**Product**
An automatic pick-and-place case packer. It takes filled bottles from a line and sets them upright in open cartons.

**Who needs it, and why**
Mid-size drinks bottlers who pack by hand today. The work is heavy, slow and hard to staff.

**What it packs**
- 550 ml PET bottles, 64 mm across and 225 mm high, with PCO 28 necks and 30 mm caps
- Cartons 350 x 315 x 235 mm of 3.5 mm board, with 157 mm flaps standing up; 20 bottles each, five by four

**What it joins**
- Bottles arrive upright from the left, 1,120 mm above the floor, in a stream about 290 mm wide.
- Cartons arrive from the left and leave to the right, 535 mm above the floor.
- The customer's sealer follows. It needs the creases of the end flaps already broken.
- Supply: 380 V, 50 Hz, three-phase, 5.5 kW; air at 4 to 6 bar

**Targets**
- 8 cartons a minute
- Rated payload in one lift: 70 kg
- Space: 8 m along the line, 2.8 m deep with doors shut, 4 m headroom
- Mass: 2,000 kg at most
- No bottle dropped at an emergency stop or power cut
- A fallen bottle stops the machine and breaks nothing
- Jams at bottles and cartons cleared by hand, without tools
- Guard openings and distances to ISO 13857

**Environment**
Indoor bottling hall, 5 to 35 °C, damp, with spilled drink; wiped down, not hosed.

**Business**
- 30 machines a year, built to order
- Middle price: cost matters, but downtime costs the customer more.

**Our shop**
We are a sheet-metal and machine shop. The press brake folds 1,250 mm at most, and we stock inch tube and gauge sheet.

---

## How many cartons in one stroke

Bottles and cartons run side by side, 1,000 mm apart, with the cartons 585 mm lower. The head therefore needs only two main motions, across and up.

At 500 mm/s and 1.5 m/s², each crossing takes 1/0.5 + 0.5/1.5 = 2.33 s. The lift runs at 628 mm/s. Its strokes of 223 mm at the bottles and 803 mm at the cartons take 4.9 s in all, so motion costs 9.6 s. I allow 2 s each to grip and release, still to be tested: 13.6 s.

| Choice | Options | Result |
|---|---|---|
| Cartons per stroke | One | 7.5 s at 8 a minute; motion alone takes 9.6 s |
| | Two | 13.6 of 15 s; little left for late bottles |
| | **Three** | 13.6 of 22.5 s |
| Carrier | Six-axis arm | Must carry the 70 kg payload plus the tooling, for only two motions |
| | **Gantry** | One servo for each motion |
| Grip | Suction on caps | Needs vacuum all the time; a power cut drops bottles |
| | **Air-swollen rubber round the neck** | Trapped air keeps the grip |
| Lift | One central rack | A 1,060 mm beam can tilt |
| | **Two racks on one shaft** | Both ends rise together |

## From a solid row to three cartons

Fifteen touching bottles measure 960 mm, so each five take 320 mm. Cartons stand at 350 mm. The middle array is fixed, and air cylinders slide the outer two 30 mm outward during the crossing. Fixed arrays at 350 mm would need gaps made in the queue.

Each array has twenty cups at 64 x 72 mm. A cup's 51 mm mouth gathers a cap from 10 mm aside, and a 34 mm liner then swells onto the neck. Spring-loaded stems let a cup ride up over a bottle that leans or stands too high. The stem lifts a plate, and a switch stops the lift.

## Four straight lanes, held still

A crank shakes paddles at the lane mouths. Dividers form lanes 70.5 mm wide, narrowing to 67.2 mm on the table. A rubber pad holds the queue on its caps while the end stop backs off 30 mm, so the pattern is free of line pressure when it is picked.

## Getting past the flaps

A grid of three funnels comes down over the cartons. Its fingers reach 5 mm into each mouth and push aside flaps that lean in by up to 8°. After filling, a shoe on the exit conveyor breaks the end flaps' creases.

## Forces on each axis

Estimated masses are 95 kg for the carriage and 126 kg for everything on the lift. The rated payload adds 70 kg, about twice what sixty bottles weigh.

- **Traverse:** 291 kg x 1.5 = 437 N. The 750 W servo, 20:1 reducer and pulleys of 39.8 mm radius give 1,105 N rated. A 5 m/s² quick stop needs 1,455 N, and the reducer's 100 N m allow 2,513 N. Two belts on one shaft keep the carriage square on rails 1,302 mm apart. The four rail blocks carry 710 N each on average. A quick stop adds at most 196 x 5 x 1.05 / (2 x 0.3) = 1.7 kN to a block, and each is rated at 26.5 kN.
- **Lift:** 196 kg x (9.81 + 1.5) = 2,217 N while speeding up and 1,923 N held. The 1.5 kW servo, 20:1 reducer and pinions of 40 mm radius give 2,194 N rated and 6,580 N peak. The brake holds 12 N m x 20 / 0.04 m = 6,000 N.
- **Lift guides:** two 30 mm rods, each in two ball bushes 170 mm apart. At 7 m/s², a quick stop at full payload would put an estimated 3 kN on each lower bush, counting the racks' pull 48 mm behind the load. Its static rating is 2.7 kN, so the traverse's quick stop must be set to 5 m/s², which leaves about 0.3 + 2.7 x 5/7 = 2.2 kN. At a power cut the traverse brake alone slows the head at about 3.2 x 20 / (0.0398 x 0.92 x 291) = 6.0 m/s², which puts 2.6 kN on the bush. This is too thin for an estimate: the load must be worked out again from weighed parts, and the bushes set farther apart if it doesn't fall.
- **Spread:** 165 N at 4 bar moves an outer array and a third of the payload, about 45 kg.
- **Grid:** about 25 kg, or 245 N, on two cylinders that pull 330 N at 4 bar.
- **End stop:** 4 lanes x 52 bottles x 5.7 N x 0.25 friction = 296 N, against 330 N. This is thin, and leaves out the bottles ahead of the lanes and the push of the customer's line. The whole push must be measured, and larger cylinders fitted if it nears 330 N.
- **Carton mat:** seven full cartons of 12 kg, held back, drag with 7 x 12 x 9.81 x 0.5 = 412 N, counting friction above and below the mat. At 85 mm that is 35 N m of the motor's 65; the exit rollers on the same shaft add little.

## What each family is made of

| Pieces | Material | Process | What it asks of the shape |
|---|---|---|---|
| Frame, gantry, carriage | S235 tube and plate | Saw, laser, weld, paint | Rail seats milled after welding |
| Conveyor sides | 304, 2.66 mm | Laser, fold | No length over 1,180 mm, to suit the brake |
| Cup holders and rings | Acetal | Mould, then thread on the lathe | 1,800 of each a year pay for simple moulds |
| Cup liners | NBR | Press and cure in a mould | Flange and top edge that seal by squeeze |
| Array plates | HDPE, 54 mm | Mill | Long bores guide the stems |
| Racks, pinions | C45, nickel plated | Cut teeth | Open access for the cutter |
| Head blocks and brackets | 6061-T6 | Saw or laser, drill, anodise | Flat seats |
| Dividers, grid | 304 | Laser; grid bars sawn, grid welded | Flat blanks |
| Hood, cabinet | DC01 | Laser, fold, powder coat | Open folds |
| Fixed side and rear guards | Acrylic | Laser | 11 mm holes under washers, for growth |
| Door frames | 6063-T6 profile | Saw, drill, tap | Slots hold the panes |

Servos, reducers, rails, bushes, belts, mats, rollers, cylinders, valves and switchgear are bought.

## Stopping without dropping

The stop button and five door switches start a quick stop, in which the traverse runs on by 0.5² / (2 x 5) = 25 mm. The end buffers stand 40 mm past the travel. An overrun ends 8 + 25 = 33 mm past it, counting the 8 mm to the limit switches. From the drive's full 625 mm/s it would end 8 + 625² / (2 x 5,000) = 47 mm past it, so the crossing must be set to 500 mm/s. After 0.2 s the torque is cut and both brakes close. Bistable valves and a check valve keep air in the cups. Pilot-operated checks hold up the grid and the flap press.

## Cables and hoses

The cabinet stands at the right front. The servo cables and the head's bus cable leave through its roof, and the head's air hose rises behind it. All but the traverse servo's cables cross to the carriage in a lying chain of 63 mm radius. The bus cable and the hose go on down to the head in a standing chain of 75 mm radius. Valves sit on the head, so one 8 mm hose and one 8 mm bus cable serve all sixty cups. Conveyor cables leave through the cabinet's floor.

## Building and servicing it

1. Weld, paint and level the frame.
2. Bolt on both gantries. Jack screws, slots and shims set the rails parallel.
3. Fit the traverse shaft and belts, the carriage and the lift, then bolt the head beam to rods and racks from below.
4. Hang the three arrays.
5. Bring in the carton conveyors, built aside, then the grid and flap press, then the bottle conveyors with dividers, gate and shaker.
6. Close the mats, then fit the hood, cabinet, guards, tunnels and doors.

An array comes off by four bolts from below, once its hose and cable are unplugged.

## Check against the brief

- **8 cartons a minute:** to be tested; 13.6 of 22.5 s are accounted for.
- **70 kg payload:** not shown for the lift bushes. The drives carry it. With the crossing set to 500 mm/s and its quick stop to 5 m/s², each lower lift bush takes 2.2 kN of its static 2.7 kN, or 2.6 kN at a power cut, where the margin is thinner than the estimate is sure.
- **Space:** to be checked with the fence, which must keep within 8 x 2.8 m; the machine alone is 7.26 m long, 2.5 m deep, and 3.56 m high with the lift up.
- **Mass:** to be checked with the fence, skirts and belt covers; the machine alone is estimated at 1,650 kg, which leaves 350 kg for them.
- **Supply:** met for power; the motors and the 24 V supply are rated at 4.1 kW in all, or 5.1 kW drawn at 80 % efficiency. Traverse and lift take turns, so about (4.1 - 0.75) / 0.8 = 4.2 kW is drawn at once. The cylinders are sized at 4 bar, where the end stop's margin is to be tested.
- **Bottles held at a stop:** to be tested for leakage.
- **Fallen bottle:** missed. One that lies flat in its lane stays about 119 mm below the cups, so the stems don't notice it. One that leans is to be tested. Over each lane, one switch set to cap height and one to lying height must tell a fallen bottle from a gap and stop the machine; their places are to be worked out.
- **Jam access:** to be tested in the carton tunnels, which are screwed on and can be reached only from their ends. Elsewhere, two front doors in a 1,397 mm opening and a rear door of 1,390 x 690 mm open without tools, all on magnetic catches.
- **5 to 35 °C:** missed at the carton guides. Fitted at 20 °C, the plastic strips of entry and station lie 4 mm apart, end to end. At 35 °C they grow (1,369 + 1,401) x 0.00016 x 15 = 6.6 mm toward each other, so their ends must be trimmed. The strips of station and exit, also 4 mm apart, grow 5.4 mm and need the same. The cabinet's heat at 35 °C is still to be worked out against its filter fan's flow.
- **Damp and spilled drink:** not shown. The conveyor sides are stainless, but the motors' protection class and the corrosion protection of the bearing-steel rails and bushes must be specified.
- **Line and sealer:** heights met, at 1,120 and 535 mm, with a bottle lane 292 mm wide. The creases are to be tested: the skids fold a carton's leading flap inward but its trailing one outward, and the push that the exit rollers need for it must be worked out.
- **ISO 13857:** missed. The carton tunnels end 863 mm from the grid, but the 310 x 245 mm bottle opening has no tunnel, and the head comes within about 300 mm of it. The flap press, the bottle gate and the lane shaker stand outside the guards, and the 195 mm gap under the base and the conveyors' undersides are open too. So are the traverse belts, 2.43 m up, where the standard asks for at least 2.5 m. The machine must bring its own fence with switched gates round both conveyors, plus skirts and belt covers. The skirts must let the cables through, and the covers' shape round the idlers and the gantry beams' ends must be worked out. The standard's 850 mm of reach counts only for openings up to 120 mm, and the tunnels' are 354 x 410 mm, so the fence's ways in for bottles and cartons must be worked out.
- **Price:** not costed; bought parts and shop hours must be priced first.

Still open: the doors have switches but no locks, and rely on the 0.2 s stop. In that time a hand goes 1,600 x 0.2 = 320 mm, but the grid moves 280 mm inside the rear door and the end stop 300 mm inside the front ones: all three need locks that hold until everything stands still.

Other trade-offs: the mats have no tensioners; their slack hangs beside each drive. The flap press only breaks creases, and closing the carton is left to the sealer.

## Hands can still reach in, and fallen bottles pass

The model that follows doesn't have the fence with its skirts, the belt covers, the door locks or the lane switches yet. Its notes also still give a quick stop of 7 m/s² from full speed, in place of 5 m/s² from 500 mm/s. All these hold up its release. Its guide strips are still untrimmed, which can be done at fitting.

design.py (build123d, millimetres) builds the pieces and their assembly, and ends with product, the parts list, where each made piece names the folder of its shop programs. Its other words: bodies: what moves as one, the first standing still; joins: how the copies of a body hold; joints: a tree, each at 0 in the pose drawn; stops: copies that meet at the end of a range; loops: pins that close a linkage; couples: gears, screws, belts and cables; cables: drawn only; order: each copy with the way it comes from, and how far; show: about six seconds of the product at work; carries: the load of its use; yearly: how many are made in a year; spec: the ratings, loads, sizes and flows of such a product; drives: what moves each axis; tools: tool points with their payload. Part 1 of 7:

FILE: design.py
"""Gantry bottle case packer: three arrays of twenty neck grippers lift bottles off a mat conveyor and lower them into cartons.

X runs along the conveyors, Y to the rear, Z up; the origin is on the floor, in the middle of the frame's front face.
The file holds, in this order: sizes, pieces, the assembly plan with its hole series, cables and hoses, the product.
"""

import math
from collections import defaultdict, namedtuple
from contextlib import contextmanager

from build123d import *


UP, DOWN, LEFT, RIGHT, FRONT, REAR = Vector(0, 0, 1), Vector(0, 0, -1), Vector(-1, 0, 0), Vector(1, 0, 0), Vector(0, -1, 0), Vector(0, 1, 0)
SIDES = (-1, 1)
ON_BASE = (Align.CENTER, Align.CENTER, Align.MIN)

# ---------------------------------------------------------------- Stock: gauge sheet, inch plate and inch sections
GAUGE_16, GAUGE_14, GAUGE_12, GAUGE_11 = 1.52, 1.9, 2.66, 3.04
PLATE_5, PLATE_6, PLATE_8, PLATE_10 = 4.76, 6.35, 7.94, 9.53
POST, GANTRY, LEG, LIGHT, BAR = 101.6, 88.9, 50.8, 31.75, 25.4
FRAME_WALL = 3.5
FRAME_TUBE = dict(type="box", w=POST, h=POST, wall=FRAME_WALL, r=7)
GANTRY_TUBE = dict(type="box", w=GANTRY, h=GANTRY, wall=5, r=8)
CARRIAGE_TUBE = dict(type="box", w=LEG, h=LEG, wall=FRAME_WALL, r=6)
ARM_TUBE = dict(type="box", w=LEG, h=38.1, wall=FRAME_WALL, r=6)
LEG_TUBE = dict(type="box", w=LEG, h=LEG, wall=2.2, r=4)
BRACE_TUBE = dict(type="box", w=38.1, h=38.1, wall=1.5, r=3)
LIGHT_TUBE = dict(type="box", w=LIGHT, h=LIGHT, wall=2.2, r=3)
STIFFENER_TUBE = dict(type="box", w=19.05, h=19.05, wall=1.5, r=2.5)
SQUARE_BAR = dict(type="rect", w=BAR, h=BAR)
SMALL_BAR = dict(type="rect", w=19.05, h=19.05)
WIDE_FLAT = dict(type="rect", w=50.8, h=PLATE_6)
NARROW_FLAT = dict(type="rect", w=38.1, h=PLATE_6)
THIN_ROD = dict(type="round", d=12.7)
ROD = dict(type="round", d=15.875)
THICK_ROD = dict(type="round", d=19.05)

# ---------------------------------------------------------------- Standard parts
COARSE = {4: 0.7, 5: 0.8, 6: 1, 8: 1.25, 10: 1.5, 12: 1.75, 16: 2, 20: 2.5}  # ISO 261 pitches
CLEARANCE = {4: 4.5, 5: 5.5, 6: 6.6, 8: 9, 10: 11, 12: 13.5}  # ISO 273, medium
HEXAGON = {4: (7, 2.8, 3.2), 5: (8, 3.5, 4.7), 6: (10, 4, 5.2), 8: (13, 5.3, 6.8), 10: (16, 6.4, 8.4), 12: (18, 7.5, 10.8), 16: (24, 10, 14.8), 20: (30, 12.5, 18)}  # flats, head, nut
LOCK_NUT_H = {4: 5, 5: 6.2, 6: 7, 8: 9.2, 10: 11.4}  # ISO 10511
RIVET_NUT, RIVET_HEAD = {5: (7, 12.3, 5.5), 6: (9, 13.7, 6.5), 8: (11, 15.4, 8), 10: (13, 17.9, 10)}, 0.6  # hole, length as set, length of thread
CLINCH_NUT = {4: (5.4, 7.9, 2), 6: (8.7, 11, 4)}  # hole, body, height
CAP_HEAD = {4: (7, 3), 5: (8.5, 4), 6: (10, 5), 8: (13, 6), 10: (16, 8), 12: (18, 10)}  # diameter, key
BUTTON_HEAD = {4: (7.6, 2.2, 2.5), 5: (9.5, 2.75, 3), 6: (10.5, 3.3, 4), 8: (14, 4.4, 5)}  # diameter, height, key
G_EIGHTH, G_QUARTER = (9.73, 0.907), (13.16, 1.337)  # ISO 228 pipe threads: diameter, pitch
NOSE_THREAD, ROD_THREAD, ROD_ENGAGED, ROD_TIP = (22, 1.5), (10, 1.25), 15, 50  # ISO 6432 cylinder, bore 25; the rod's tip from the shoulder
SHORT_STROKE, LONG_STROKE, CYLINDER_BODY, NOSE_NUT, ROD_NUT = 100, 300, 64, (32, 11), (16, 5)
CYLINDER_PULL = (165, 247)  # N, at 4 and at 6 bar
SENSOR_THREAD, SENSOR_LENGTH, SENSOR_NOSE = (12, 1), 50, {"Proximity switch": 10, "Photo switch": 6}
BORE, SHAFT_D = 25, 24.98  # all shafts are 25 h7
KEY_W, KEY_H, KEY_L, KEY_SUNK, KEY_ROOM = 8, 7, 32, 4, 3.3  # DIN 6885 A
BEARING_BOLTS, BEARING_FLANGE, BEARING_H = [(-49.5, 0), (49.5, 0)], 14, 35.8  # two-bolt flanged bearing, size 205
GUIDE_D, GUIDE_PLAY, COLLAR_D, COLLAR_W, COLLAR_SCREW_Y = 16, 0.03, 36, 12, 12.5
Bush = namedtuple("Bush", "bore d length flange flange_t circle under_head")
SMALL_BUSH, LIFT_BUSH = Bush(GUIDE_D, 28, 37, 48, 6, 38, 1.9), Bush(30, 45, 64, 74, 10, 60, 3.9)  # LM16 and LM30
FOOT_H, SOLE_L, SOLE_BOLTS = 35, 88, [(-35, 0), (35, 0)]

# ---------------------------------------------------------------- What it packs
BOTTLE_D, BOTTLE_H, NECK_IN_CUP = 64, 225, 42  # 550 ml PET bottle
CARTON_H, FLAP_H, BOARD_T = 235, 157, 3.5  # carton 350 x 315, with its flaps up

# ---------------------------------------------------------------- Frame, hood and doors
FRAME_W, FRAME_D = 1600, 2200
POST_FOOT, BASE_Z, MID_Z, TOP_Z = 110, 195, 1605, 2160  # undersides
OUTER_X, POST_X, INNER_X = FRAME_W / 2, (FRAME_W - POST) / 2, FRAME_W / 2 - POST
POST_Y = (POST / 2, FRAME_D - POST / 2)
BASE_TOP, FRAME_TOP = BASE_Z + POST, TOP_Z + POST
MID_BEAM_Y, RUNNER_X, UPRIGHT_Y = 1275, 410, (690, 2020)
HOOD_H, HOOD_OVERHANG, HOOD_LAP = 220, 250, 100
HOOD_SIDE_L = FRAME_D - 2 * HOOD_LAP - 2
COVER_SCREW_Y, COVER_SCREW_Z = [FRAME_D / 2 + 600 * (k - 1.5) for k in range(4)], TOP_Z - 30
LINER_Y = {"Front liner": (POST, UPRIGHT_Y[0] - POST / 2), "Rear liner": (1050, UPRIGHT_Y[1] - POST / 2)}
LINER_SET_BACK = 12
PROFILE, PROFILE_SLOT, PROFILE_CORE, PANE_T, PANE_GRIP = 30, 6.2, 11, 6, 8
DOOR_W, DOOR_H, DOOR_Z, DOOR_GAP = 693, 1826, 1215, 3
DOOR_OPEN, HANDLE_Z = {-1: 97, 1: 94}, {-1: 1155, 1: 1255}
HINGE_PITCH, HINGE_RISE, HINGE_LEAF, HINGE_SCREW, HINGE_STOP = 667, 8, 6, 18, 105
HANDLE_PITCH, CATCH_X, CATCH_NOSE, CATCH_SCREWS, STRIKE_T, SWITCH_SPACER_L = 130, 62, 13, [(-28, 0), (28, 0)], 2, 72

# Clear guards at the sides and the rear
GUARD_T, GUARD_EDGE, GUARD_IN, GUARD_FOOT, GUARD_SKIRT, GUARD_TOP, HOSE_GAP = PLATE_6, 25, 20, 275, 650, MID_Z + 50, (925, 945)
GUARD_HOLE = 11  # the panes grow and shrink under their washers
GUARD_FRONT, STANCHION_Y, STANCHION_TOP, REAR_RAIL_Z = {-1: GUARD_IN, 1: 650}, 1255, 1130, 1050
TABLE_WAY, BOTTLE_WAY, CARTON_WAY = (410, 1160), (155, 1365), (186, 945)  # half width and top of each opening
STATION_GAP, CABLE_WAY_Y, CABLE_WAY_TOP, SKIRT_SCREW_Z = 10, (252, 276), 584, (400, 600)  # the cable way is counted from the carton line's middle
SIDE_GUARD_SCREWS = {"lower": ((400, 850), (850,)), "upper": ((1000, 1400), (1000, 1090))}  # heights at the front edge and on the stanchion
REAR_GUARD_Z = (REAR_RAIL_Z + 1, TOP_Z - 2)
REAR_DOOR_W, REAR_DOOR_H, REAR_DOOR_Z, REAR_HINGE_PITCH = 1390, 690, 648, 270  # the way in to the cartons
TUNNEL_X, TUNNEL_Z, TUNNEL_NOTCH_Z = (808, 1560), (590, 945), 640  # clear tunnels keep an arm 850 from the grid (ISO 13857)
TUNNEL_NOTCHES, TUNNEL_SCREW_X, TUNNEL_SCREW_Z = ((852, 888), (980, 1210)), (830, 935, 1260, 1520), 612

# ---------------------------------------------------------------- Gantry and traverse
GANTRY_X, GANTRY_FOOT, GANTRY_Z, GANTRY_START = 651, 2005, 2385, 480
GANTRY_POST_Y = (UPRIGHT_Y[0] + 7, UPRIGHT_Y[1] - 7)
GANTRY_TOP, GANTRY_OUT = GANTRY_Z + GANTRY, GANTRY_X + GANTRY / 2
BRACKET_W, BRACKET_H, BRACKET_Z, SHELF_D = 104, 142, 1975, 100
BRACKET_BOLT_X, BRACKET_BOLT_Z, JACK_X = 22, (2040, 2090), 32
BRACKET_SLOT, SHIM, SHIM_T = (30, 15), (72, 90), GAUGE_14  # slots and shims take up the frame's errors: 2.5 sideways, 3.8 lengthwise
RAIL_START, RAIL_L, RAIL_PITCH, RAIL_H, RAIL_UNDER_HEAD, BLOCK_H, BLOCK_HOLES = 530, 1500, 60, 22, 13, 40, 35  # size 25 profile rail
RAIL_PAD_BAR, RAIL_PAD_T = dict(type="rect", w=38.1, h=12.7), 9.2
RAIL_SCREWS = [(0, RAIL_PITCH * (k + 0.5) - RAIL_L / 2) for k in range(RAIL_L // RAIL_PITCH)]
RAIL_Z = GANTRY_TOP + RAIL_PAD_T
DECK_Z = RAIL_Z + BLOCK_H
DECK_TOP = DECK_Z + PLATE_10
BELT_PITCH, BELT_W, BELT_BACK, BELT_TOOTH, PULLEY_TEETH = 10, 25, 1, 2.5, 25  # T10 belts
PULLEY_R = PULLEY_TEETH * BELT_PITCH / (2 * math.pi)
BELT_X, BELT_SPAN, TRAVERSE_SHAFT_Y = 738, 1700, 400
TRAVERSE_SHAFT_Z = DECK_Z - PLATE_10 - BELT_BACK - PULLEY_R
TRAVERSE_SHAFT_END = BELT_X + 30
IDLER_BOSS_BAR, IDLER_BOSS_L, IDLER_SLEEVE, TAKE_UP_BOLTS, TAKE_UP_FRONT, TENSION_LUG_L = dict(type="round", d=38.1), 17, 32, (-115, -75), -145, 40
CLAMP_W, CLAMP_L, CLAMP_SCREWS = 52, 120, (38, 90)
TRAVERSE, LIMIT_PAST, OVERRUN = 500, 8, 40  # travel to each side of the middle, and on from there to limit switch and buffer
BUFFER_D, BUFFER_H, BUFFER_STUD, BUFFER_BAR, BUFFER_POST_H = 40, 30, 23, dict(type="rect", w=LEG, h=BAR), 76
BLOCK, BLOCK_L, SWITCH_LUG, SWITCH_SPOT, SWITCH_GAP = (48, 58), 84, (30, 42), (0, 8), 2
Reducer = namedtuple("Reducer", "width size neck flange bolts motor_circle motor_shaft motor_length")
TRAVERSE_GEAR, LIFT_GEAR = Reducer(90, 90, 120, 80, 52, 90, 19, 155), Reducer(130, 140, 145, 130, 100, 145, 22, 195)
SERVO_FLANGE, SERVO_SOCKETS, CLAMP_HUB, CLAMP_SLIT, CLAMP_SCREW_Y = 12, (20, 55, 90), 48, 1.5, 15.5  # sockets: encoder, power, brake
GEAR_RATIO, GEAR_EFFICIENCY, SERVO_RPM, TRAVERSE_TORQUE, LIFT_TORQUE = 20, 0.92, 3000, 2.39, 4.77  # 750 W and 1500 W servos, torques in N m
TRAVERSE_GEAR_X = GANTRY_X - GANTRY / 2 - PLATE_10 - TRAVERSE_GEAR.width / 2
TRAVERSE_KEYS = [TRAVERSE_SHAFT_END + x for x in (-BELT_X - 5, TRAVERSE_GEAR_X, BELT_X + 5)]
CHAIN_W, CHAIN_H, CHAIN_PITCH, CHAIN_BAR = 70, 32, 42, 40
TRAY_W, TRAY_H, TRAY_X, TRAY_Y = 88, 25, POST_X + 3, (700, 1900)
TRAY_CHAIN_R, TRAY_CHAIN_RUN, CHAIN_LANE = 63, 330, 9.5  # lying cable chain: 7.9 diameters of its thickest cable
ANCHOR, ANCHOR_T, ANCHOR_RISE, ANCHOR_SCREWS = (40, 14), 5, 17, [(-11, 0), (11, 0)]  # cheeks of the chains' fixed ends
TRAY_CHAIN_Z = FRAME_TOP + GAUGE_14 + CHAIN_H / 2 + 0.5

# ---------------------------------------------------------------- Carriage and lift
HEAD_Y = 1250
DECK_W, DECK_Y, BLOCK_Y, DECK_TUBE_L = 1540, (-170, 230), (-120, 180), 1220  # from the head's middle
LIFT_UP, LIFT_DOWN = 260, 560  # over the lane dividers and down into the cartons
LIFT_X, LIFT_ROD_Y, LIFT_TOP, SOCKET_D, SOCKET_H, SOCKET_FLOOR = 295, -40, 3280, 44, 90, 10
TOWER_D, TOWER_H, LIFT_BUFFER_H = 75, 130, 20
TOWER_FOOT_H, SPIGOT_L, SPIGOT_BORE = 75, 24, 34  # under the deck: it sets the bushes 170 apart
MODULE, PINION_TEETH, PINION_W, PINION_HUB_D, PINION_L, BACKLASH = 2, 40, 22, 50, 38, 0.15
RACK_BAR, RACK_BACK_Y, RACK_TEETH = dict(type="rect", w=19.05, h=25.4), 25, (-54, 101)  # gaps counted from the pinion's level; they outlast both buffers
RACK_PITCH_LINE, RACK_BOLT = RACK_BAR["h"] - MODULE, 10.5
PINION_R = MODULE * PINION_TEETH / 2
LIFT_SHAFT_Y, LIFT_SHAFT_Z = HEAD_Y + RACK_BACK_Y + RACK_PITCH_LINE + PINION_R, DECK_TOP + LIFT_GEAR.size / 2
LIFT_GEAR_X, LIFT_CHEEK_X, LIFT_SHAFT_X = -474, 235, (-560, 330)  # cross shaft and its cheeks
LIFT_KEYS = [x - LIFT_SHAFT_X[0] for x in (LIFT_GEAR_X, -LIFT_X - 8, LIFT_X + 8)]
RACK_PAD_BAR, RACK_PAD_H = dict(type="rect", w=57.15, h=22.225), 90
LIMIT_LUG, LIMIT_LUG_Y, LIFT_SWITCH_Z, RACK_WINDOW = (48, 36), 26, DECK_TOP + 42, (46, 32)
LIFT_CHAIN_X, LIFT_CHAIN_Y, LIFT_CHAIN_R, LIFT_CHAIN_TOP, LIFT_CHAIN_ENDS = 481, -10, 75, 3182, (2100, 2560)
LIFT_CHAIN_BEND_Z = LIFT_CHAIN_TOP - CHAIN_H / 2 - LIFT_CHAIN_R
TROUGH_H, TROUGH_LIP, TOW_ARM_W, TOW_Y = 200, 30, 60, -90

# ---------------------------------------------------------------- Head
BEAM_L, BEAM_TOP, BEAM_WEB, TOP_FLANGE_W, LOW_FLANGE_W = 1060, 2037, 94, 150, 90
SOCKET_WAY = 30
WEB_T = PLATE_10  # the hanging arrays bend the web across its thickness at each traverse
WEB_TOP = BEAM_TOP - PLATE_8
BEAM_Z = WEB_TOP - BEAM_WEB - PLATE_6
CUP_PITCH, LANE_PITCH, COLUMNS, LANES, SPREAD = BOTTLE_D, 72, 5, 4, 30
ARRAY_PITCH = COLUMNS * CUP_PITCH + SPREAD
CUP_X = [CUP_PITCH * (k - (COLUMNS - 1) / 2) for k in range(COLUMNS)]
LANE_Y = [LANE_PITCH * (k - (LANES - 1) / 2) for k in range(LANES)]
CARRIER_BAR, SLIDE_BAR, SLIDE_L = dict(type="rect", w=44.45, h=38.1), dict(type="rect", w=41.275, h=38.1), 210
SLIDE_T, SLIDE_X, SLIDE_ROD_Y, SLIDE_ROD_UP = SLIDE_BAR["h"], 75, 70, 21
END_CARRIER_X = (BEAM_L - SLIDE_T) / 2
SADDLE_TOP = BEAM_Z - CARRIER_BAR["w"]
SPREAD_CYLINDER_X, SPREAD_CYLINDER_Z, ARM_L = 326, 2008, 145
ARM_BAR, ARM_SCREWS = dict(type="rect", w=31.75, h=19.05), (19, 25)
SPREAD_OUT = ARRAY_PITCH + SLIDE_X - ARM_BAR["w"] / 2 + ROD_ENGAGED - ROD_TIP - SPREAD_CYLINDER_X
ARM_Y = (SLIDE_L + ARM_BAR["h"]) / 2
SADDLE, SADDLE_SCREW_Y, CARRIER_BOLT_Y = (230, 190), 44, 28
HANGER_W, HANGER_H, HANGER_LEG, HANGER_Y = 216, 160, 16, 85
MANIFOLD_PLATE, MANIFOLD_BAR, MANIFOLD_L, MANIFOLD_BORE, PORT_PITCH = (274, 200), dict(type="rect", w=LIGHT, h=LIGHT), 270, 11.8, 16
TIE_BAR, TIE_L, SPACER_TUBE, SPACER_L, PILLAR_L, PILLAR_X = dict(type="rect", w=19.05, h=12.7), 270, dict(type="tube", d=12.7, wall=3), 38, 78, 125
ARRAY_PLATE, ARRAY_T, STEM_HOLE, SLEEVE_HOLE, SCALLOP_W, SCALLOP_H = (304, 270), 54, 15, 13, 20, 14
TRIP_PLATE, TRIP_HOLE, TRIP_GUIDE, TRIP_SWITCH_X = (292, 252), 22, 20, 42
MANIFOLD_PLATE_Z = SADDLE_TOP - PLATE_10 - HANGER_H - PLATE_6
MANIFOLD_Z = MANIFOLD_PLATE_Z - LIGHT / 2
ARRAY_TOP = MANIFOLD_PLATE_Z - SPACER_L - TIE_BAR["h"] - PILLAR_L
HEAD_VALVE_X, HEAD_ISLAND_X, REGULATOR_X, HEAD_BOX_X, AIR_GEAR_Y = -380, -190, (-71, 39), 125, -15

# A cup, in heights above its mouth. It takes a PCO 28 neck: cap 30
CUP_DROP, CUP_THREAD, RING_D, RING_H, RING_LEDGE, RING_MOUTH = 260, (48, 1.5), 54, 27, 12, 51
HOLDER_FOOT, BELL_TOP, HOLDER_TOP, HOLDER_NECK, HOLDER_WALL = RING_LEDGE + 2.5, 78, 96, 122, 3.5
LINER_BORE, LINER_WALL, LINER_TOP, LINER_FLANGE, LINER_BEAD = 34, 2, 52.5, 46, (42.6, 3.5)  # bead: inside diameter and height
AIR_SCREW_HEAD, AIR_SCREW_SHOULDER, AIR_SCREW_THREAD, AIR_BORE, AIR_SLOT = (28, 4), (19, 42.5), 14, 4, (2.5, 1.5)
LINER_GROOVE, AIR_SCREW_CONE = (16, 2), 4  # floor and width: it squeezes the liner's 2.5 mm top by 20 %; the cone leads the liner on
STEM_TUBE = dict(type="tube", d=14.287, wall=2.8)
STEM_R = STEM_TUBE["d"] / 2
SPRING_D, SPRING_WIRE, SPRING_COILS, SPRING_FREE = 30, 2.5, 22, 180
FITTING_H, WASHER_D, WASHER_T, WIDE_WASHER_T = 19, 30, 2.5, 1.6
CUP_Z = ARRAY_TOP - ARRAY_T - CUP_DROP

# ---------------------------------------------------------------- Conveyors
BOTTLE_Y, CARTON_Y, BOTTLE_LEVEL, CARTON_LEVEL = HEAD_Y - TRAVERSE, HEAD_Y + TRAVERSE, 1120, 535
BOTTLE_W, CARTON_W, SIDE_FLANGE, SIDE_BEND, FLANGE_SCREW = 800, 670, 30, 3, 18
Conveyor = namedtuple("Conveyor", "y width low high seams bars shafts mat level")
CONVEYORS = {  # seams: where its folded sides begin and end; no fold is longer than the brake
    "Infeed": Conveyor(BOTTLE_Y, BOTTLE_W, 955, 1115, (-3140, -2000, -1181), (-2925, -2785, -2300, -1850, -1530), (-3050, -1274), 730, BOTTLE_LEVEL),
    "Table": Conveyor(BOTTLE_Y, BOTTLE_W, 955, 1115, (-1179, -330, 720), (-970, -480, 90, 470), (-1086, 600), 730, BOTTLE_LEVEL),
    "Station": Conveyor(CARTON_Y, CARTON_W, BASE_TOP + BAR, 502, (-1119, -185, 800, 1685), (-780, -440, -100, 290, 680, 1040, 1400), (-1000, 1575), 520, CARTON_LEVEL),
    "Entry": Conveyor(CARTON_Y, CARTON_W, 405, 533, (-3860, -2680, -1700, -1121), (), (), 0, CARTON_LEVEL),
    "Exit": Conveyor(CARTON_Y, CARTON_W, 405, 527, (1687, 2450, 3260), (), (), 0, CARTON_LEVEL),
}
MAT_R, MAT_T, MAT_PITCH, SPROCKET_TEETH, SPROCKET_Y = 85, 9, 25.4, 20, (-200, 0, 200)  # the hinges sweep a radius of 85.7
WEAR_BAR, WEAR_SHORT, WEAR_EDGE, WEAR_PITCH = dict(type="rect", w=20, h=32), 90, 35, 165
# Shoes carry each return run. Its slack hangs in the longest span, next to the drive, and keeps the mat taut
RETURN_X, RETURN_SHORT = {"Infeed": (-2560, -2060), "Table": (-600, -100), "Station": (-490, 70, 460, 920)}, 8
RETURN_SPACER_L, RETURN_PILLAR_L = 5.5, 37
NIP_COVER_L, NIP_COVER, NIP_COVER_SCREW_X = 288, (80, 37), 115  # its reach from the side and its height
NIP_COVER_X = (-972, *[960 + k * (NIP_COVER_L + 2) for k in range(3)])  # wherever the mat runs outside the guards
CONVEYOR_RPM, SHAFT_HOLE, MOTOR_KEY = 35, 36, 17
TAIL_OUT, DRIVE_OUT = 38, 150  # how far a shaft stands out of the side, at a bearing and at a gearmotor
Worm = namedtuple("Worm", "centres half width stand_off motor_d drop bolts")
LARGE_WORM, SMALL_WORM = Worm(63, 76, 104, 32, 164, 380, 66), Worm(50, 60, 92, 28, 144, 320, 60)
FLANGE_LOBES, LOBE_D, LID_SCREW_D, LID_SEAM = 8, 17, 8, 1
TRANSFER_X, TRANSFER_W, TRANSFER_SKIN_W, TRANSFER_RIB_L = -1180, 120, 138, 720  # 1 clear of the mats' hinges
LEG_FOOT, TABLE_LEG_FOOT, BRACE_Z, TABLE_BRACE_Z, LEG_PLATE, LEG_BOLTS = 85, BASE_TOP + PLATE_6, 170, 425, (70, 130), [(-20, 38), (20, 38)]
STANDS = {"Infeed": (-2775, -1462), "Table": (-POST_X, RUNNER_X), "Entry": (-3540, -2515, -1495), "Exit": (3000,)}
SPLICE, SPLICE_Z, SPLICE_BOLTS, SLEEPER_L = (80, 60), 448, (22, 15), 50
ROLLER_D, ROLLER_PITCH, ROLLER_GROOVES, GROOVE_R, CORD_D, CORD_PULLEY_R = 50, 98, (45, 70, 95), 22, 5, 73
ROLLER_Z, ROLLER_L = CARTON_LEVEL - ROLLER_D / 2, CARTON_W - 2 * GAUGE_12
ROLLER_X = {"Entry": [-1160 - ROLLER_PITCH * k for k in range(28)], "Exit": [1720 + ROLLER_PITCH * k for k in range(16)]}
DRIVEN_ROLLER, ROLLER_MOTOR_Z, MOTOR_STAY_L, MOTOR_STAYS = 18, 300, 75, [(x, z) for x in (-100, 100) for z in (30, 85)]
CORD_PULLEY_W, CORD_PULLEY_HUB = 16, (45, 30)

# Guide rails: a stainless flat faced with blue polyethylene
GUIDE_FLAT, GUIDE_STRIP = dict(type="rect", w=5, h=50.8), dict(type="rect", w=12, h=70)
STRIP_SCREW_END, STRIP_SPAN, STRIP_SLIDE_HOLE = 50, 500, 12  # a strip is fast at its middle only: the wide holes let it grow over 19 K
Guide = namedtuple("Guide", "start end half_lane z stays")
BRIDGE_X, GATE_BRIDGE_X, BRIDGE_FOOT, BRIDGE_TOP, BRIDGE_ROD_Z, BRIDGE_BOLT_Z = (-2710, -2050), (-1400, -900), 960, 1518, 1500, (985, 1065)
GUIDES = {
    "Infeed": Guide(-3050, -1185, 146, 1168, (*BRIDGE_X, GATE_BRIDGE_X[0])),
    "Entry": Guide(-3860, -1122, 160, 620, (-3760, -3120, -2425, -1850)),
    "Station": Guide(-1118, 1684, 160, 605, (-870, 0, 870)),
    "Exit": Guide(1688, 3400, 160, 620, (1935, 2512, 3089)),
}
CLAMP_BRACKET_Z, CLAMP_BRACKET_OUT, CLAMP_BRACKET_SCREWS, CLAMP_ROD_OUT, CLAMP_HEAD = 470, 32, [(-14, 0), (14, 0)], 60, 18
GUIDE_POST_Z, GUIDE_POST_BOLT_Z = (335, 625), (360, 440)
CARTON_SENSOR_X = (-580, -ARRAY_PITCH + 60, 60, ARRAY_PITCH + 60, 1000)  # gap, three cartons, jam

# Lane dividers
DIVIDER_Y = [BOTTLE_Y + LANE_PITCH * (k - LANES / 2) for k in range(LANES + 1)]
DIVIDER_FOOT, TAB_BASE, TAB_TOP = 1130, 210, 72
DIVIDERS = {"Infeed divider": (-2830, -1182, 1265, GAUGE_16), "Table divider": (-1178, 714, 1232, PLATE_5)}  # from, to, top, thickness
DIVIDER_NOSE = 10  # degrees: the lanes narrow from 70.5 to 67.2 on the table
QUEUE_SWITCH_AT, QUEUE_WINDOW = (BRIDGE_X[1] - 45, 1284), 30  # the queue switch looks through the tabs
TAIL_BRIDGE_X, TAIL_ROD_Z = 692, 1160
LANE_SPACER_TUBE, END_SPACER_TUBE = dict(type="tube", d=30, wall=8.5), dict(type="tube", d=15.875, wall=1.4)

# Bottle gate, end stop, carton stops and flap press
GATE_X, GATE_TUBE_Z, GATE_TIE_Y, GATE_ROD_Y, GATE_PAD, GATE_PAD_Z, GATE_PAD_T, GATE_OUT = -1160, 1667, 92, 50, 290, 1380, 6, 66
GATE_MOUNT_TOP, GATE_TRAVEL = GATE_TUBE_Z + LIGHT + PLATE_6, SHORT_STROKE - GATE_OUT
GATE_STRIP = 80  # the rubber meets only the bottles on the transfer plate
STOP_X, STOP_Z, STOP_TOP, STOP_ROD_X, STOP_ROD_Y, STOP_CYLINDER_Y, STOP_OUT, STOP_TRAVEL = 1.5 * COLUMNS * CUP_PITCH, 1150, 1258, (390, 630), 383, 428, 60, 30
LANE_SENSOR_Z, LUG_W = 1200, 26
FULL_SWITCH_X, FULL_PLATE = STOP_X - 20.5 * BOTTLE_D, (96, 260)  # over each lane's twenty-first bottle
CARTON_STOP_X, CARTON_STOP_Z, CARTON_STOP_W, CARTON_STOP_REACH, FINGER_L = (-560, 535), 700, 100, 150, 135
FINGER_GUIDE = 19.5  # drilled after folding, in line with the cylinder's seat
PRESS_X, PRESS_POST_X, PRESS_POST_FOOT, PRESS_BOLT_Z, PRESS_TUBE_Z, PRESS_TIE_Y, PRESS_ROD_X = 2625, (2063, 3239), 408, (428, 480), 1078, 42, 272
PRESS_MOUNT_TOP, PRESS_PLATE_L = PRESS_TUBE_Z + 2 * LIGHT + PLATE_6, 620
SKID_X, SKID_Z, SKID_Y, SHOE_Z = (1995, 3090), (678, 718), 130, 705
SHOE_SWITCH_X = 140

# Lane shaker
PORTAL_X, PORTAL_FOOT, PORTAL_TOP = -2925, 1115 + PLATE_5, 1700
SHAKER_X, SHAKER_Z, SHAKER_HANGER_Y, SHAKER_MOTOR_Y, CRANK_THROW = -2850, 1580, 190, 490, 4  # the throw leaves every throat 66.5 wide
SHAKER_SHELF_Z, LINK_Z, PADDLE_X = 1572, SHAKER_Z + SLIDE_BAR["w"], (-2985, -2845)
CRANK_GUARD, CRANK_GUARD_Y = (96, 106, 64), SHAKER_MOTOR_Y - 44  # inside width, depth and height
CRANK_BAR, CRANK_T, CRANK_BORE, CRANK_SEAT, LINK_L, LINK_T = dict(type="round", d=31.75), 38, 12, 18, 224, 9.5
SHAKER_SPAN = LANE_PITCH  # between its two blocks, whose bushes take the paddles' side thrust as a couple

GUIDE_RODS = {  # diameter, length
    "Lift rod": (LIFT_BUSH.bore, LIFT_TOP - BEAM_TOP - SOCKET_FLOOR), "Spread rod": (GUIDE_D, BEAM_L), "Gate rod": (GUIDE_D, 520), "Press rod": (GUIDE_D, 470),
    "Stop rod": (GUIDE_D, STOP_ROD_X[1] - STOP_ROD_X[0]), "Shaker rod": (GUIDE_D, 2 * SHAKER_HANGER_Y), "Grid rod": (GUIDE_D, 360),
}

GRID_X, GRID_UPRIGHT_Y, GRID_UPRIGHT_W, GRID_UPRIGHT_FOOT, LEDGE = 665, 190, 64, 1180, (170, 660)
GRID_BAR, GRID_Z, GRID_TIP_Z = dict(type="rect", w=PLATE_6, h=50.8), CARTON_LEVEL + CARTON_H + FLAP_H + 18, CARTON_LEVEL + CARTON_H - 5  # the frame stays above the flaps
LEAF_H, LEAF_LEAN, LEAF_FINGER, LEAF_TIP_Y = 228, 9, 104, 127
BLADE_H, BLADE_LEAN, BLADE_FINGER, BLADE_EAR, FINGER_TIP, FINGER_ROOT, FUNNEL_GAP = 210, 8, 145, 27, 5, 28, 0.2
GRID_Y = LEAF_TIP_Y + LEAF_H * math.sin(math.radians(LEAF_LEAN)) + GAUGE_12 * math.cos(math.radians(LEAF_LEAN))  # inside of the bars
BLADE_TIP_X = ARRAY_PITCH / 2 - FUNNEL_GAP - BLADE_H * math.sin(math.radians(BLADE_LEAN)) - GAUGE_12 * math.cos(math.radians(BLADE_LEAN))
GRID_SHELF_Z, GRID_ROD_Y, GRID_TIE_Z, GRID_MOUNT, GRID_MOUNT_Y = 1330, 120, GRID_Z + 5, 30, 80
GRID_END_Z, GRID_PUSH_TOP = GRID_TIE_Z + PLATE_6 + GRID_MOUNT, MID_Z - ROD_TIP - LONG_STROKE + ROD_ENGAGED

# ---------------------------------------------------------------- Cabinet
CABINET_X, CABINET_Y, CABINET_Z = (OUTER_X + PLATE_6, 1200), (10, 710), (270, 1680)
CABINET_W, CABINET_H = CABINET_Y[1] - CABINET_Y[0], CABINET_Z[1] - CABINET_Z[0]
CABINET_DEEP = CABINET_X[1] - CABINET_X[0] - GAUGE_14
CABINET_MID = Vector(CABINET_X[0] + CABINET_DEEP / 2, sum(CABINET_Y) / 2, sum(CABINET_Z) / 2)
CABINET_ARM_Y, CABINET_ARM_L, CABINET_RIM, CABINET_STAY_Z = (60, 660), 350, 40, 1560
STOP_BUTTON_AT, FAN_AT, OUTLET_AT, ISOLATOR_AT, FILTER_CUT = (1044, 1196), (1076, 543), (1076, 1500), (1100, 1250), 125
FLOOR_ENTRY, SIGNAL_ENTRY, ROOF_ENTRY, HOOD_ENTRY_Z, ENTRY_CUT, ENTRY_PITCH = (1090, 360), (970, 373), (852, 560), 2320, (60, 220), 26  # cable entries
CABINET_BOLT_X, CABINET_HINGE_PITCH, LOCK_IN, LOCK_RISE, STIFFENER_Y, STIFFENER_L = (900, 1120), 520, 44, 380, 190, 1260
HINGE_BAR, CLIP_H, CLIPS_AT = dict(type="rect", w=BAR, h=PLATE_6), 23, {"wall": (1120, 1186), "door": (590, 1365)}
DOOR_LAP, DOOR_SEAL, RESET_AT = 12, (8, 4), (1100, 1340)
EARTH_STUDS = {"shell": (980, 600), "plate": (610, 440), "door": (610, 560), "frame": (295, 225)}
MOUNTING_PLATE, MOUNTING_PLATE_Z, STAND_OFF_L = (560, 1060), 880, 25
GEAR_X = CABINET_X[0] + GAUGE_14 + STAND_OFF_L + GAUGE_12  # face of the mounting plate
EAR, EAR_T, TERMINAL_PITCH = 12, 3, 18
SWITCHGEAR = {  # width, height, depth and the places (y, z) on the mounting plate
    "Breaker": (72, 90, 75, [(560, 1310)]),
    "Branch breaker": (54, 90, 75, [(525, 1120), (590, 1120)]),
    "Control breaker": (36, 90, 75, [(180, 1310)]),
    "Contactor": (55, 90, 95, [(460, 1310), (170, 1150)]),
    "Safety relay": (45, 100, 115, [(370, 1310)]),
    "Power supply": (63, 125, 115, [(260, 1310)]),
    "PLC": (220, 90, 85, [(360, 1150)]),
    "Servo drive": (85, 180, 180, [(220, 930), (360, 930)]),
    "Braking resistor": (60, 200, 30, [(120, 930), (520, 930)]),
    "Inverter": (72, 145, 140, [(160 + 100 * k, 670) for k in range(5)]),
    "Terminal strip": (440, 45, 45, [(360, 440)]),
}
FIELD_GEAR, VALVES, VALVE_PITCH = {"Valve bank": (150, 60, 68), "Junction box": (200, 90, 70)}, 5, 28
VALVE_BANK_AT, JUNCTION_BOX_AT, SERVICE_UNIT_AT, FRAME_VALVES_AT, RESERVOIR_AT = (2205, 468), (2770, 455), (930, 1150), (980, 860), (980, 600)


# ================================================================ Features that many pieces share
# The assembly plan enters each screw's holes here, in the coordinates of the pieces that it passes: one pattern serves all of them.
Bore = namedtuple("Bore", "at along d depth pitch")
HOLES = defaultdict(list)


def grid(across, along):
    """The four corners of a hole pattern."""
    return [(i * across / 2, j * along / 2) for i in SIDES for j in SIDES]


def bolt_circle(d):
    return grid(d / math.sqrt(2), d / math.sqrt(2))


def tap_drill(hole):
    """Diameter and depth of the drilled hole under a thread."""
    return round(hole.d - hole.pitch + 0.01, 1), hole.depth + 2 * hole.pitch


def screw_holes(piece):
    """Cuts the piece's hole series into the part that is being built."""
    cutters = []
    for hole in HOLES[piece]:
        mouth = Plane(hole.at, z_dir=hole.along)
        cutters.append(Solid.make_cylinder(hole.d / 2, hole.depth, mouth))
        if hole.pitch:
            d, depth = tap_drill(hole)
            cutters.append(Solid.make_cylinder(d / 2, depth, mouth))
    if cutters:
        add(cutters, mode=Mode.SUBTRACT)


def block(width, height, start, end, x=0, y=0, mode=Mode.ADD):
    """A rectangular boss or pocket along Z."""
    with Locations((x, y, start)):
        Box(width, height, end - start, align=ON_BASE, mode=mode)


def boss(d, start, end, x=0, y=0, mode=Mode.ADD, plane=Plane.XY):
    """A round boss or bore along the plane's normal."""
    with Locations(plane.location * Pos(x, y, start)):
        Cylinder(d / 2, end - start, align=ON_BASE, mode=mode)


def hexagon(flats, start, end, mode=Mode.ADD):
    with BuildSketch(Plane.XY.offset(start)) as outline:
        RegularPolygon(flats / 2, 6, major_radius=False)
    extrude(outline.sketch, amount=end - start, mode=mode)


def keyed_bore(start, end):
    """Bore 25 H7 with a DIN 6885 keyway toward +Y."""
    boss(BORE, start, end, mode=Mode.SUBTRACT)
    block(KEY_W, BORE / 2 + KEY_ROOM, start, end, y=(BORE / 2 + KEY_ROOM) / 2, mode=Mode.SUBTRACT)


def sawn(piece, section, length):
    """A length of stock along Z, with its holes."""
    with BuildPart() as bar:
        with BuildSketch():
            if section["type"] == "box":
                RectangleRounded(section["w"], section["h"], section["r"])
                RectangleRounded(section["w"] - 2 * section["wall"], section["h"] - 2 * section["wall"], section["r"] - section["wall"], mode=Mode.SUBTRACT)
            elif section["type"] == "rect":
                Rectangle(section["w"], section["h"])
            elif section["type"] == "polygon":
                Polygon(*section["outline"], align=None)
            else:
                Circle(section["d"] / 2)
                if section["type"] == "tube":
                    Circle(section["d"] / 2 - section["wall"], mode=Mode.SUBTRACT)
        extrude(amount=length)
        screw_holes(piece)
    return bar.part


def plate(piece, width, height, thickness, corner=0):
    """A rectangular plate on Z = 0, with its holes."""
    with BuildPart() as flat:
        with BuildSketch() as outline:
            Rectangle(width, height)
            if corner:
                fillet(outline.vertices(), corner)
        extrude(amount=thickness)
        screw_holes(piece)
    return flat.part


Fold = namedtuple("Fold", "corners thickness radius")  # corners (y, z) of one face; the metal lies to the left of their run


def folded_section(fold):
    """The section of a folded sheet, on Plane.YZ."""
    face = [Vector(*corner) for corner in fold.corners]
    runs = [(b - a).normalized() for a, b in zip(face, face[1:])]
    lefts = [UP.cross(run) for run in (runs[0], *runs, runs[-1])]
    back = [p + (a + b) * (fold.thickness / (1 + a.dot(b))) for p, a, b in zip(face, lefts, lefts[1:])]
    with BuildSketch(Plane.YZ) as section:
        Polygon(*face, *back[::-1], align=None)
        for k in range(1, len(runs)):
            inner, outer = (back[k], face[k]) if runs[k - 1].cross(runs[k]).Z > 0 else (face[k], back[k])
            fillet(section.vertices().sort_by_distance(inner)[0], fold.radius)
            fillet(section.vertices().sort_by_distance(outer)[0], fold.radius + fold.thickness)
    return section.sketch


def folded(piece, fold, length):
    """A folded sheet, centred along X, with its holes."""
    with BuildPart() as sheet:
        extrude(folded_section(fold), amount=length / 2, both=True)
        screw_holes(piece)
    return sheet.part


def revolved(piece, profile):
    """A round piece from its half section (radius, z), with its holes."""
    with BuildPart() as body:
        with BuildSketch(Plane.XZ):
            Polygon(*profile, align=None)
        revolve(axis=Axis.Z)
        screw_holes(piece)
    return body.part


def keyed_shaft(length, keys):
    with BuildPart() as shaft:
        Cylinder(SHAFT_D / 2, length, align=ON_BASE)
        chamfer(shaft.edges().filter_by(GeomType.CIRCLE), 0.3)
        for z in keys:
            with BuildSketch(Plane((0, SHAFT_D / 2 - KEY_SUNK, z), x_dir=UP, z_dir=REAR)):
                SlotOverall(KEY_L, KEY_W)
            extrude(amount=KEY_SUNK, mode=Mode.SUBTRACT)
    return shaft.part


# ================================================================ Frame and hood
HOOD_FOLD = Fold([(-OUTER_X - GAUGE_14, HOOD_OVERHANG + HOOD_LAP), (-OUTER_X - GAUGE_14, 0), (OUTER_X + GAUGE_14, 0), (OUTER_X + GAUGE_14, HOOD_OVERHANG + HOOD_LAP)], GAUGE_14, 2)
HOOD_BACK_FOLD = Fold([(y, min(z, HOOD_LAP + GAUGE_14)) for y, z in HOOD_FOLD.corners], GAUGE_14, 2)
TRAY_FOLD = Fold([(-TRAY_W / 2, TRAY_H), (-TRAY_W / 2, 0), (TRAY_W / 2, 0), (TRAY_W / 2, TRAY_H)], GAUGE_14, 2)


def make_left_front_post():
    return sawn("Left front post", FRAME_TUBE, FRAME_TOP - POST_FOOT)


def make_right_front_post():
    return sawn("Right front post", FRAME_TUBE, FRAME_TOP - POST_FOOT)


def make_left_rear_post():
    return sawn("Left rear post", FRAME_TUBE, FRAME_TOP - POST_FOOT)


def make_right_rear_post():
    return sawn("Right rear post", FRAME_TUBE, FRAME_TOP - POST_FOOT)


def make_door_beam():
    return sawn("Door beam", FRAME_TUBE, 2 * INNER_X)


def make_base_cross_beam():
    return sawn("Base cross beam", FRAME_TUBE, 2 * INNER_X)


def make_rear_top_beam():
    return sawn("Rear top beam", FRAME_TUBE, 2 * INNER_X)


def make_left_base_beam():
    return sawn("Left base beam", FRAME_TUBE, FRAME_D - 2 * POST)


def make_right_base_beam():
    return sawn("Right base beam", FRAME_TUBE, FRAME_D - 2 * POST)


def make_left_side_beam():
    return sawn("Left side beam", FRAME_TUBE, FRAME_D - 2 * POST)


def make_right_side_beam():
    return sawn("Right side beam", FRAME_TUBE, FRAME_D - 2 * POST)


def make_top_side_beam():
    return sawn("Top side beam", FRAME_TUBE, FRAME_D - 2 * POST)


def make_rear_rail():
    return sawn("Rear rail", FRAME_TUBE, 2 * INNER_X)


def make_guard_stanchion():
    return sawn("Guard stanchion", CARRIAGE_TUBE, STANCHION_TOP - BASE_TOP)


def make_stanchion_cap():
    return plate("Stanchion cap", LEG, LEG, GAUGE_14, corner=6)


def make_left_runner():
    return sawn("Left runner", FRAME_TUBE, MID_BEAM_Y - 1.5 * POST)


def make_right_runner():
    return sawn("Right runner", FRAME_TUBE, MID_BEAM_Y - 1.5 * POST)


def make_side_upright():
    return sawn("Side upright", FRAME_TUBE, TOP_Z - MID_Z - POST)


def make_foot_plate():
    return plate("Foot plate", POST, POST, PLATE_10, corner=7)


def make_post_cap():
    return plate("Post cap", POST, POST, GAUGE_14, corner=7)


def make_cabinet_arm():
    return sawn("Cabinet arm", ARM_TUBE, CABINET_ARM_L)


def make_sleeper():
    return sawn("Sleeper", SQUARE_BAR, SLEEPER_L)


def make_bracket_shelf():
    return plate("Bracket shelf", BRACKET_W, SHELF_D, PLATE_10)


def make_gantry_bracket():
    """Slotted, so that the gantry can be levelled by its jack screws and set parallel to the other one."""
    with BuildPart() as bracket:
        with BuildSketch():
            with Locations((INNER_X - BRACKET_W / 2 - GANTRY_X, BRACKET_H / 2)):
                Rectangle(BRACKET_W, BRACKET_H)
            with Locations([(side * BRACKET_BOLT_X, z - BRACKET_Z) for side in SIDES for z in BRACKET_BOLT_Z]):
                SlotOverall(*BRACKET_SLOT, rotation=90, mode=Mode.SUBTRACT)
        extrude(amount=PLATE_10)
    return bracket.part


def make_gantry_shim():
    return plate("Gantry shim", *SHIM, SHIM_T, corner=3)


def make_grid_ledge():
    return plate("Grid ledge", *LEDGE, PLATE_10, corner=5)


def make_grid_upright():
    height = MID_Z - PLATE_10 - GRID_UPRIGHT_FOOT
    with BuildPart() as upright:
        with BuildSketch():
            Rectangle(GRID_UPRIGHT_W, height, align=(Align.CENTER, Align.MIN))
            with Locations((0, height - 120)):
                SlotOverall(200, 20, rotation=90, mode=Mode.SUBTRACT)
        extrude(amount=PLATE_8)
    return upright.part


def make_grid_shelf():
    return plate("Grid shelf", GRID_UPRIGHT_W, 2 * GRID_UPRIGHT_Y, PLATE_6)


def make_front_liner():
    return plate("Front liner", LINER_Y["Front liner"][1] - LINER_Y["Front liner"][0], TOP_Z - MID_Z - POST, GAUGE_16)


def make_rear_liner():
    return plate("Rear liner", LINER_Y["Rear liner"][1] - LINER_Y["Rear liner"][0], TOP_Z - MID_Z - POST, GAUGE_16)


def make_chain_tray():
    return folded("Chain tray", TRAY_FOLD, TRAY_Y[1] - TRAY_Y[0])


def make_hood_front():
    return folded("Hood front", HOOD_FOLD, HOOD_H)


def make_hood_soffit():
    return plate("Hood soffit", FRAME_W, HOOD_OVERHANG - GAUGE_14, GAUGE_14, corner=2)


def make_hood_back():
    return folded("Hood back", HOOD_BACK_FOLD, HOOD_H)


def make_left_hood_side():
    return plate("Left hood side", HOOD_SIDE_L, HOOD_H, GAUGE_14, corner=2)


def make_right_hood_side():
    with BuildPart() as strip:
        add(plate("Right hood side", HOOD_SIDE_L, HOOD_H, GAUGE_14, corner=2))
        block(*ENTRY_CUT[::-1], 0, GAUGE_14, ROOF_ENTRY[1] - FRAME_D / 2, HOOD_ENTRY_Z - TOP_Z - HOOD_H / 2, Mode.SUBTRACT)
    return strip.part


def make_side_cover():
    return plate("Side cover", FRAME_D, TOP_Z - GUARD_TOP - 4, GAUGE_16, corner=2)


def guard(piece, corners):
    with BuildPart() as pane:
        with BuildSketch() as outline:
            Polygon(*corners, align=None)
            fillet(outline.vertices(), 10)
        extrude(amount=GUARD_T)
        screw_holes(piece)
    return pane.part


def lower_guard(piece, front):
    rear = STANCHION_Y + GUARD_EDGE
    return guard(piece, [(front, GUARD_FOOT), (rear, GUARD_FOOT), (rear, HOSE_GAP[0]), (front, HOSE_GAP[0])])


def over_station(side, cable_way=False):
    """A pane's edge from a carton guide outward, close over the station's mat and down to its side."""
    over_mat, (inner, outer) = CARTON_LEVEL + STATION_GAP, CABLE_WAY_Y
    turn = [(inner, over_mat), (inner, CABLE_WAY_TOP), (outer, CABLE_WAY_TOP)] if cable_way else [(outer, over_mat)]
    return [(CARTON_Y + side * y, z) for y, z in [(CARTON_WAY[0], over_mat), *turn, (outer, CONVEYORS["Station"].high + STATION_GAP)]]


def upper_guard(piece, front, notch=(), cable_way=False):
    """Its openings are open below, so that it comes off with the conveyors in place."""
    skirt, rear, (half, top) = STANCHION_Y + GUARD_EDGE + 2, FRAME_D - GUARD_IN, CARTON_WAY
    cartons = [(CARTON_Y - half, GUARD_SKIRT), (CARTON_Y - half, top), (CARTON_Y + half, top), *over_station(1, cable_way)]
    return guard(piece, [(front, HOSE_GAP[1]), *notch, (skirt, HOSE_GAP[1]), (skirt, GUARD_SKIRT), *cartons, (rear, cartons[-1][1]), (rear, GUARD_TOP), (front, GUARD_TOP)])


def make_left_lower_guard():
    return lower_guard("Left lower guard", GUARD_FRONT[-1])


def make_right_lower_guard():
    return lower_guard("Right lower guard", GUARD_FRONT[1])


def make_left_upper_guard():
    steps = [(TABLE_WAY[0], HOSE_GAP[1]), TABLE_WAY, (BOTTLE_WAY[0], TABLE_WAY[1]), BOTTLE_WAY]
    return upper_guard("Left upper guard", GUARD_FRONT[-1], [(BOTTLE_Y + side * half, z) for side in SIDES for half, z in steps[::-side]])


def make_right_upper_guard():
    return upper_guard("Right upper guard", GUARD_FRONT[1], cable_way=True)


def make_guard_skirt():
    """Shuts the way between the stanchion and a carton tunnel; it laps both side panes."""
    front, rear, top, edge = STANCHION_Y - GUARD_EDGE, CARTON_Y - CARTON_W / 2 - STATION_GAP, GUARD_SKIRT + GUARD_EDGE, over_station(-1)[::-1]
    return guard("Guard skirt", [(front, GUARD_FOOT), (rear, GUARD_FOOT), (rear, edge[0][1]), *edge, (edge[-1][0], top), (front, top)])


def make_rear_lower_guard():
    return door_pane("Rear lower guard", REAR_DOOR_W, REAR_DOOR_H)

def make_rear_upper_guard():
    return plate("Rear upper guard", FRAME_W - 2 * GUARD_IN, REAR_GUARD_Z[1] - REAR_GUARD_Z[0], GUARD_T, corner=10)


def make_tunnel_wall():
    """Stands behind a carton guide; its notches clear the guide's stay, switch and screws."""
    (start, end), (foot, top) = TUNNEL_X, TUNNEL_Z
    notches = [corner for a, b in TUNNEL_NOTCHES for corner in ((a, foot), (a, TUNNEL_NOTCH_Z), (b, TUNNEL_NOTCH_Z), (b, foot))]
    with BuildPart() as wall:
        with BuildSketch() as outline:
            Polygon((start, foot), *notches, (end, foot), (end, top), (start, top), align=None)
            fillet(outline.vertices().sort_by(Axis.Y)[:-2], 10)
        extrude(amount=GUARD_T)
        screw_holes("Tunnel wall")
    return wall.part


def make_tunnel_roof():
    return plate("Tunnel roof", TUNNEL_X[1] - TUNNEL_X[0], 2 * (guide_back("Station") + GUARD_T), GUARD_T)


# ================================================================ Doors
T_SLOT = [(PROFILE / 2, PROFILE_SLOT / 2), (13, PROFILE_SLOT / 2), (13, 8), (10, 8), (PROFILE_CORE / 2, 3.5)]
PROFILE_FACE = [(PROFILE / 2, -14), *[(x, -y) for x, y in T_SLOT], *T_SLOT[::-1], (PROFILE / 2, 14)]
DOOR_PROFILE = dict(type="polygon", outline=[(x * c - y * s, x * s + y * c) for c, s in ((1, 0), (0, 1), (-1, 0), (0, -1)) for x, y in PROFILE_FACE])


def make_hinge_stile():
    return sawn("Hinge stile", DOOR_PROFILE, DOOR_H)


def make_left_handle_stile():
    return sawn("Left handle stile", DOOR_PROFILE, DOOR_H)


def make_right_handle_stile():
    return sawn("Right handle stile", DOOR_PROFILE, DOOR_H)


def make_door_rail():
    return sawn("Door rail", DOOR_PROFILE, DOOR_W - 2 * PROFILE)


def make_switch_spacer():
    return sawn("Switch spacer", SQUARE_BAR, SWITCH_SPACER_L)


def door_pane(piece, width, height):
    return plate(piece, width - 2 * (PROFILE - PANE_GRIP), height - 2 * (PROFILE - PANE_GRIP), PANE_T)


def make_door_pane():
    return door_pane("Door pane", DOOR_W, DOOR_H)


def make_rear_hinge_stile():
    return sawn("Rear hinge stile", DOOR_PROFILE, REAR_DOOR_H)


def make_rear_handle_stile():
    return sawn("Rear handle stile", DOOR_PROFILE, REAR_DOOR_H)


def make_rear_door_rail():
    return sawn("Rear door rail", DOOR_PROFILE, REAR_DOOR_W - 2 * PROFILE)


# ================================================================ Gantry and traverse
def make_gantry_post():
    return sawn("Gantry post", GANTRY_TUBE, GANTRY_Z - GANTRY_FOOT)


def make_gantry_beam():
    return sawn("Gantry beam", GANTRY_TUBE, FRAME_D - GANTRY_START)


def make_gantry_cap():
    return plate("Gantry cap", GANTRY, GANTRY, PLATE_6, corner=8)


def make_rail_pad():
    """Milled flat after welding: the seat of a size 25 profile rail."""
    return sawn("Rail pad", dict(RAIL_PAD_BAR, h=RAIL_PAD_T), RAIL_L)


def traverse_cheek(piece):
    """Reaches forward from a gantry beam; the shaft drops into its slot."""
    low = GANTRY_Z + 12 - TRAVERSE_SHAFT_Z
    with BuildPart() as cheek:
        with BuildSketch() as outline:
            Polygon((-70, -42), (40, low), (170, low), (170, -10), (70, 42), (-70, 42), align=None)
            fillet(outline.vertices(), 8)
            with Locations((0, 30)):
                SlotCenterToCenter(60, 30, rotation=90, mode=Mode.SUBTRACT)
        extrude(amount=PLATE_10)
        screw_holes(piece)
    return cheek.part


def make_bearing_cheek():
    return traverse_cheek("Bearing cheek")


def make_reducer_cheek():
    return traverse_cheek("Reducer cheek")
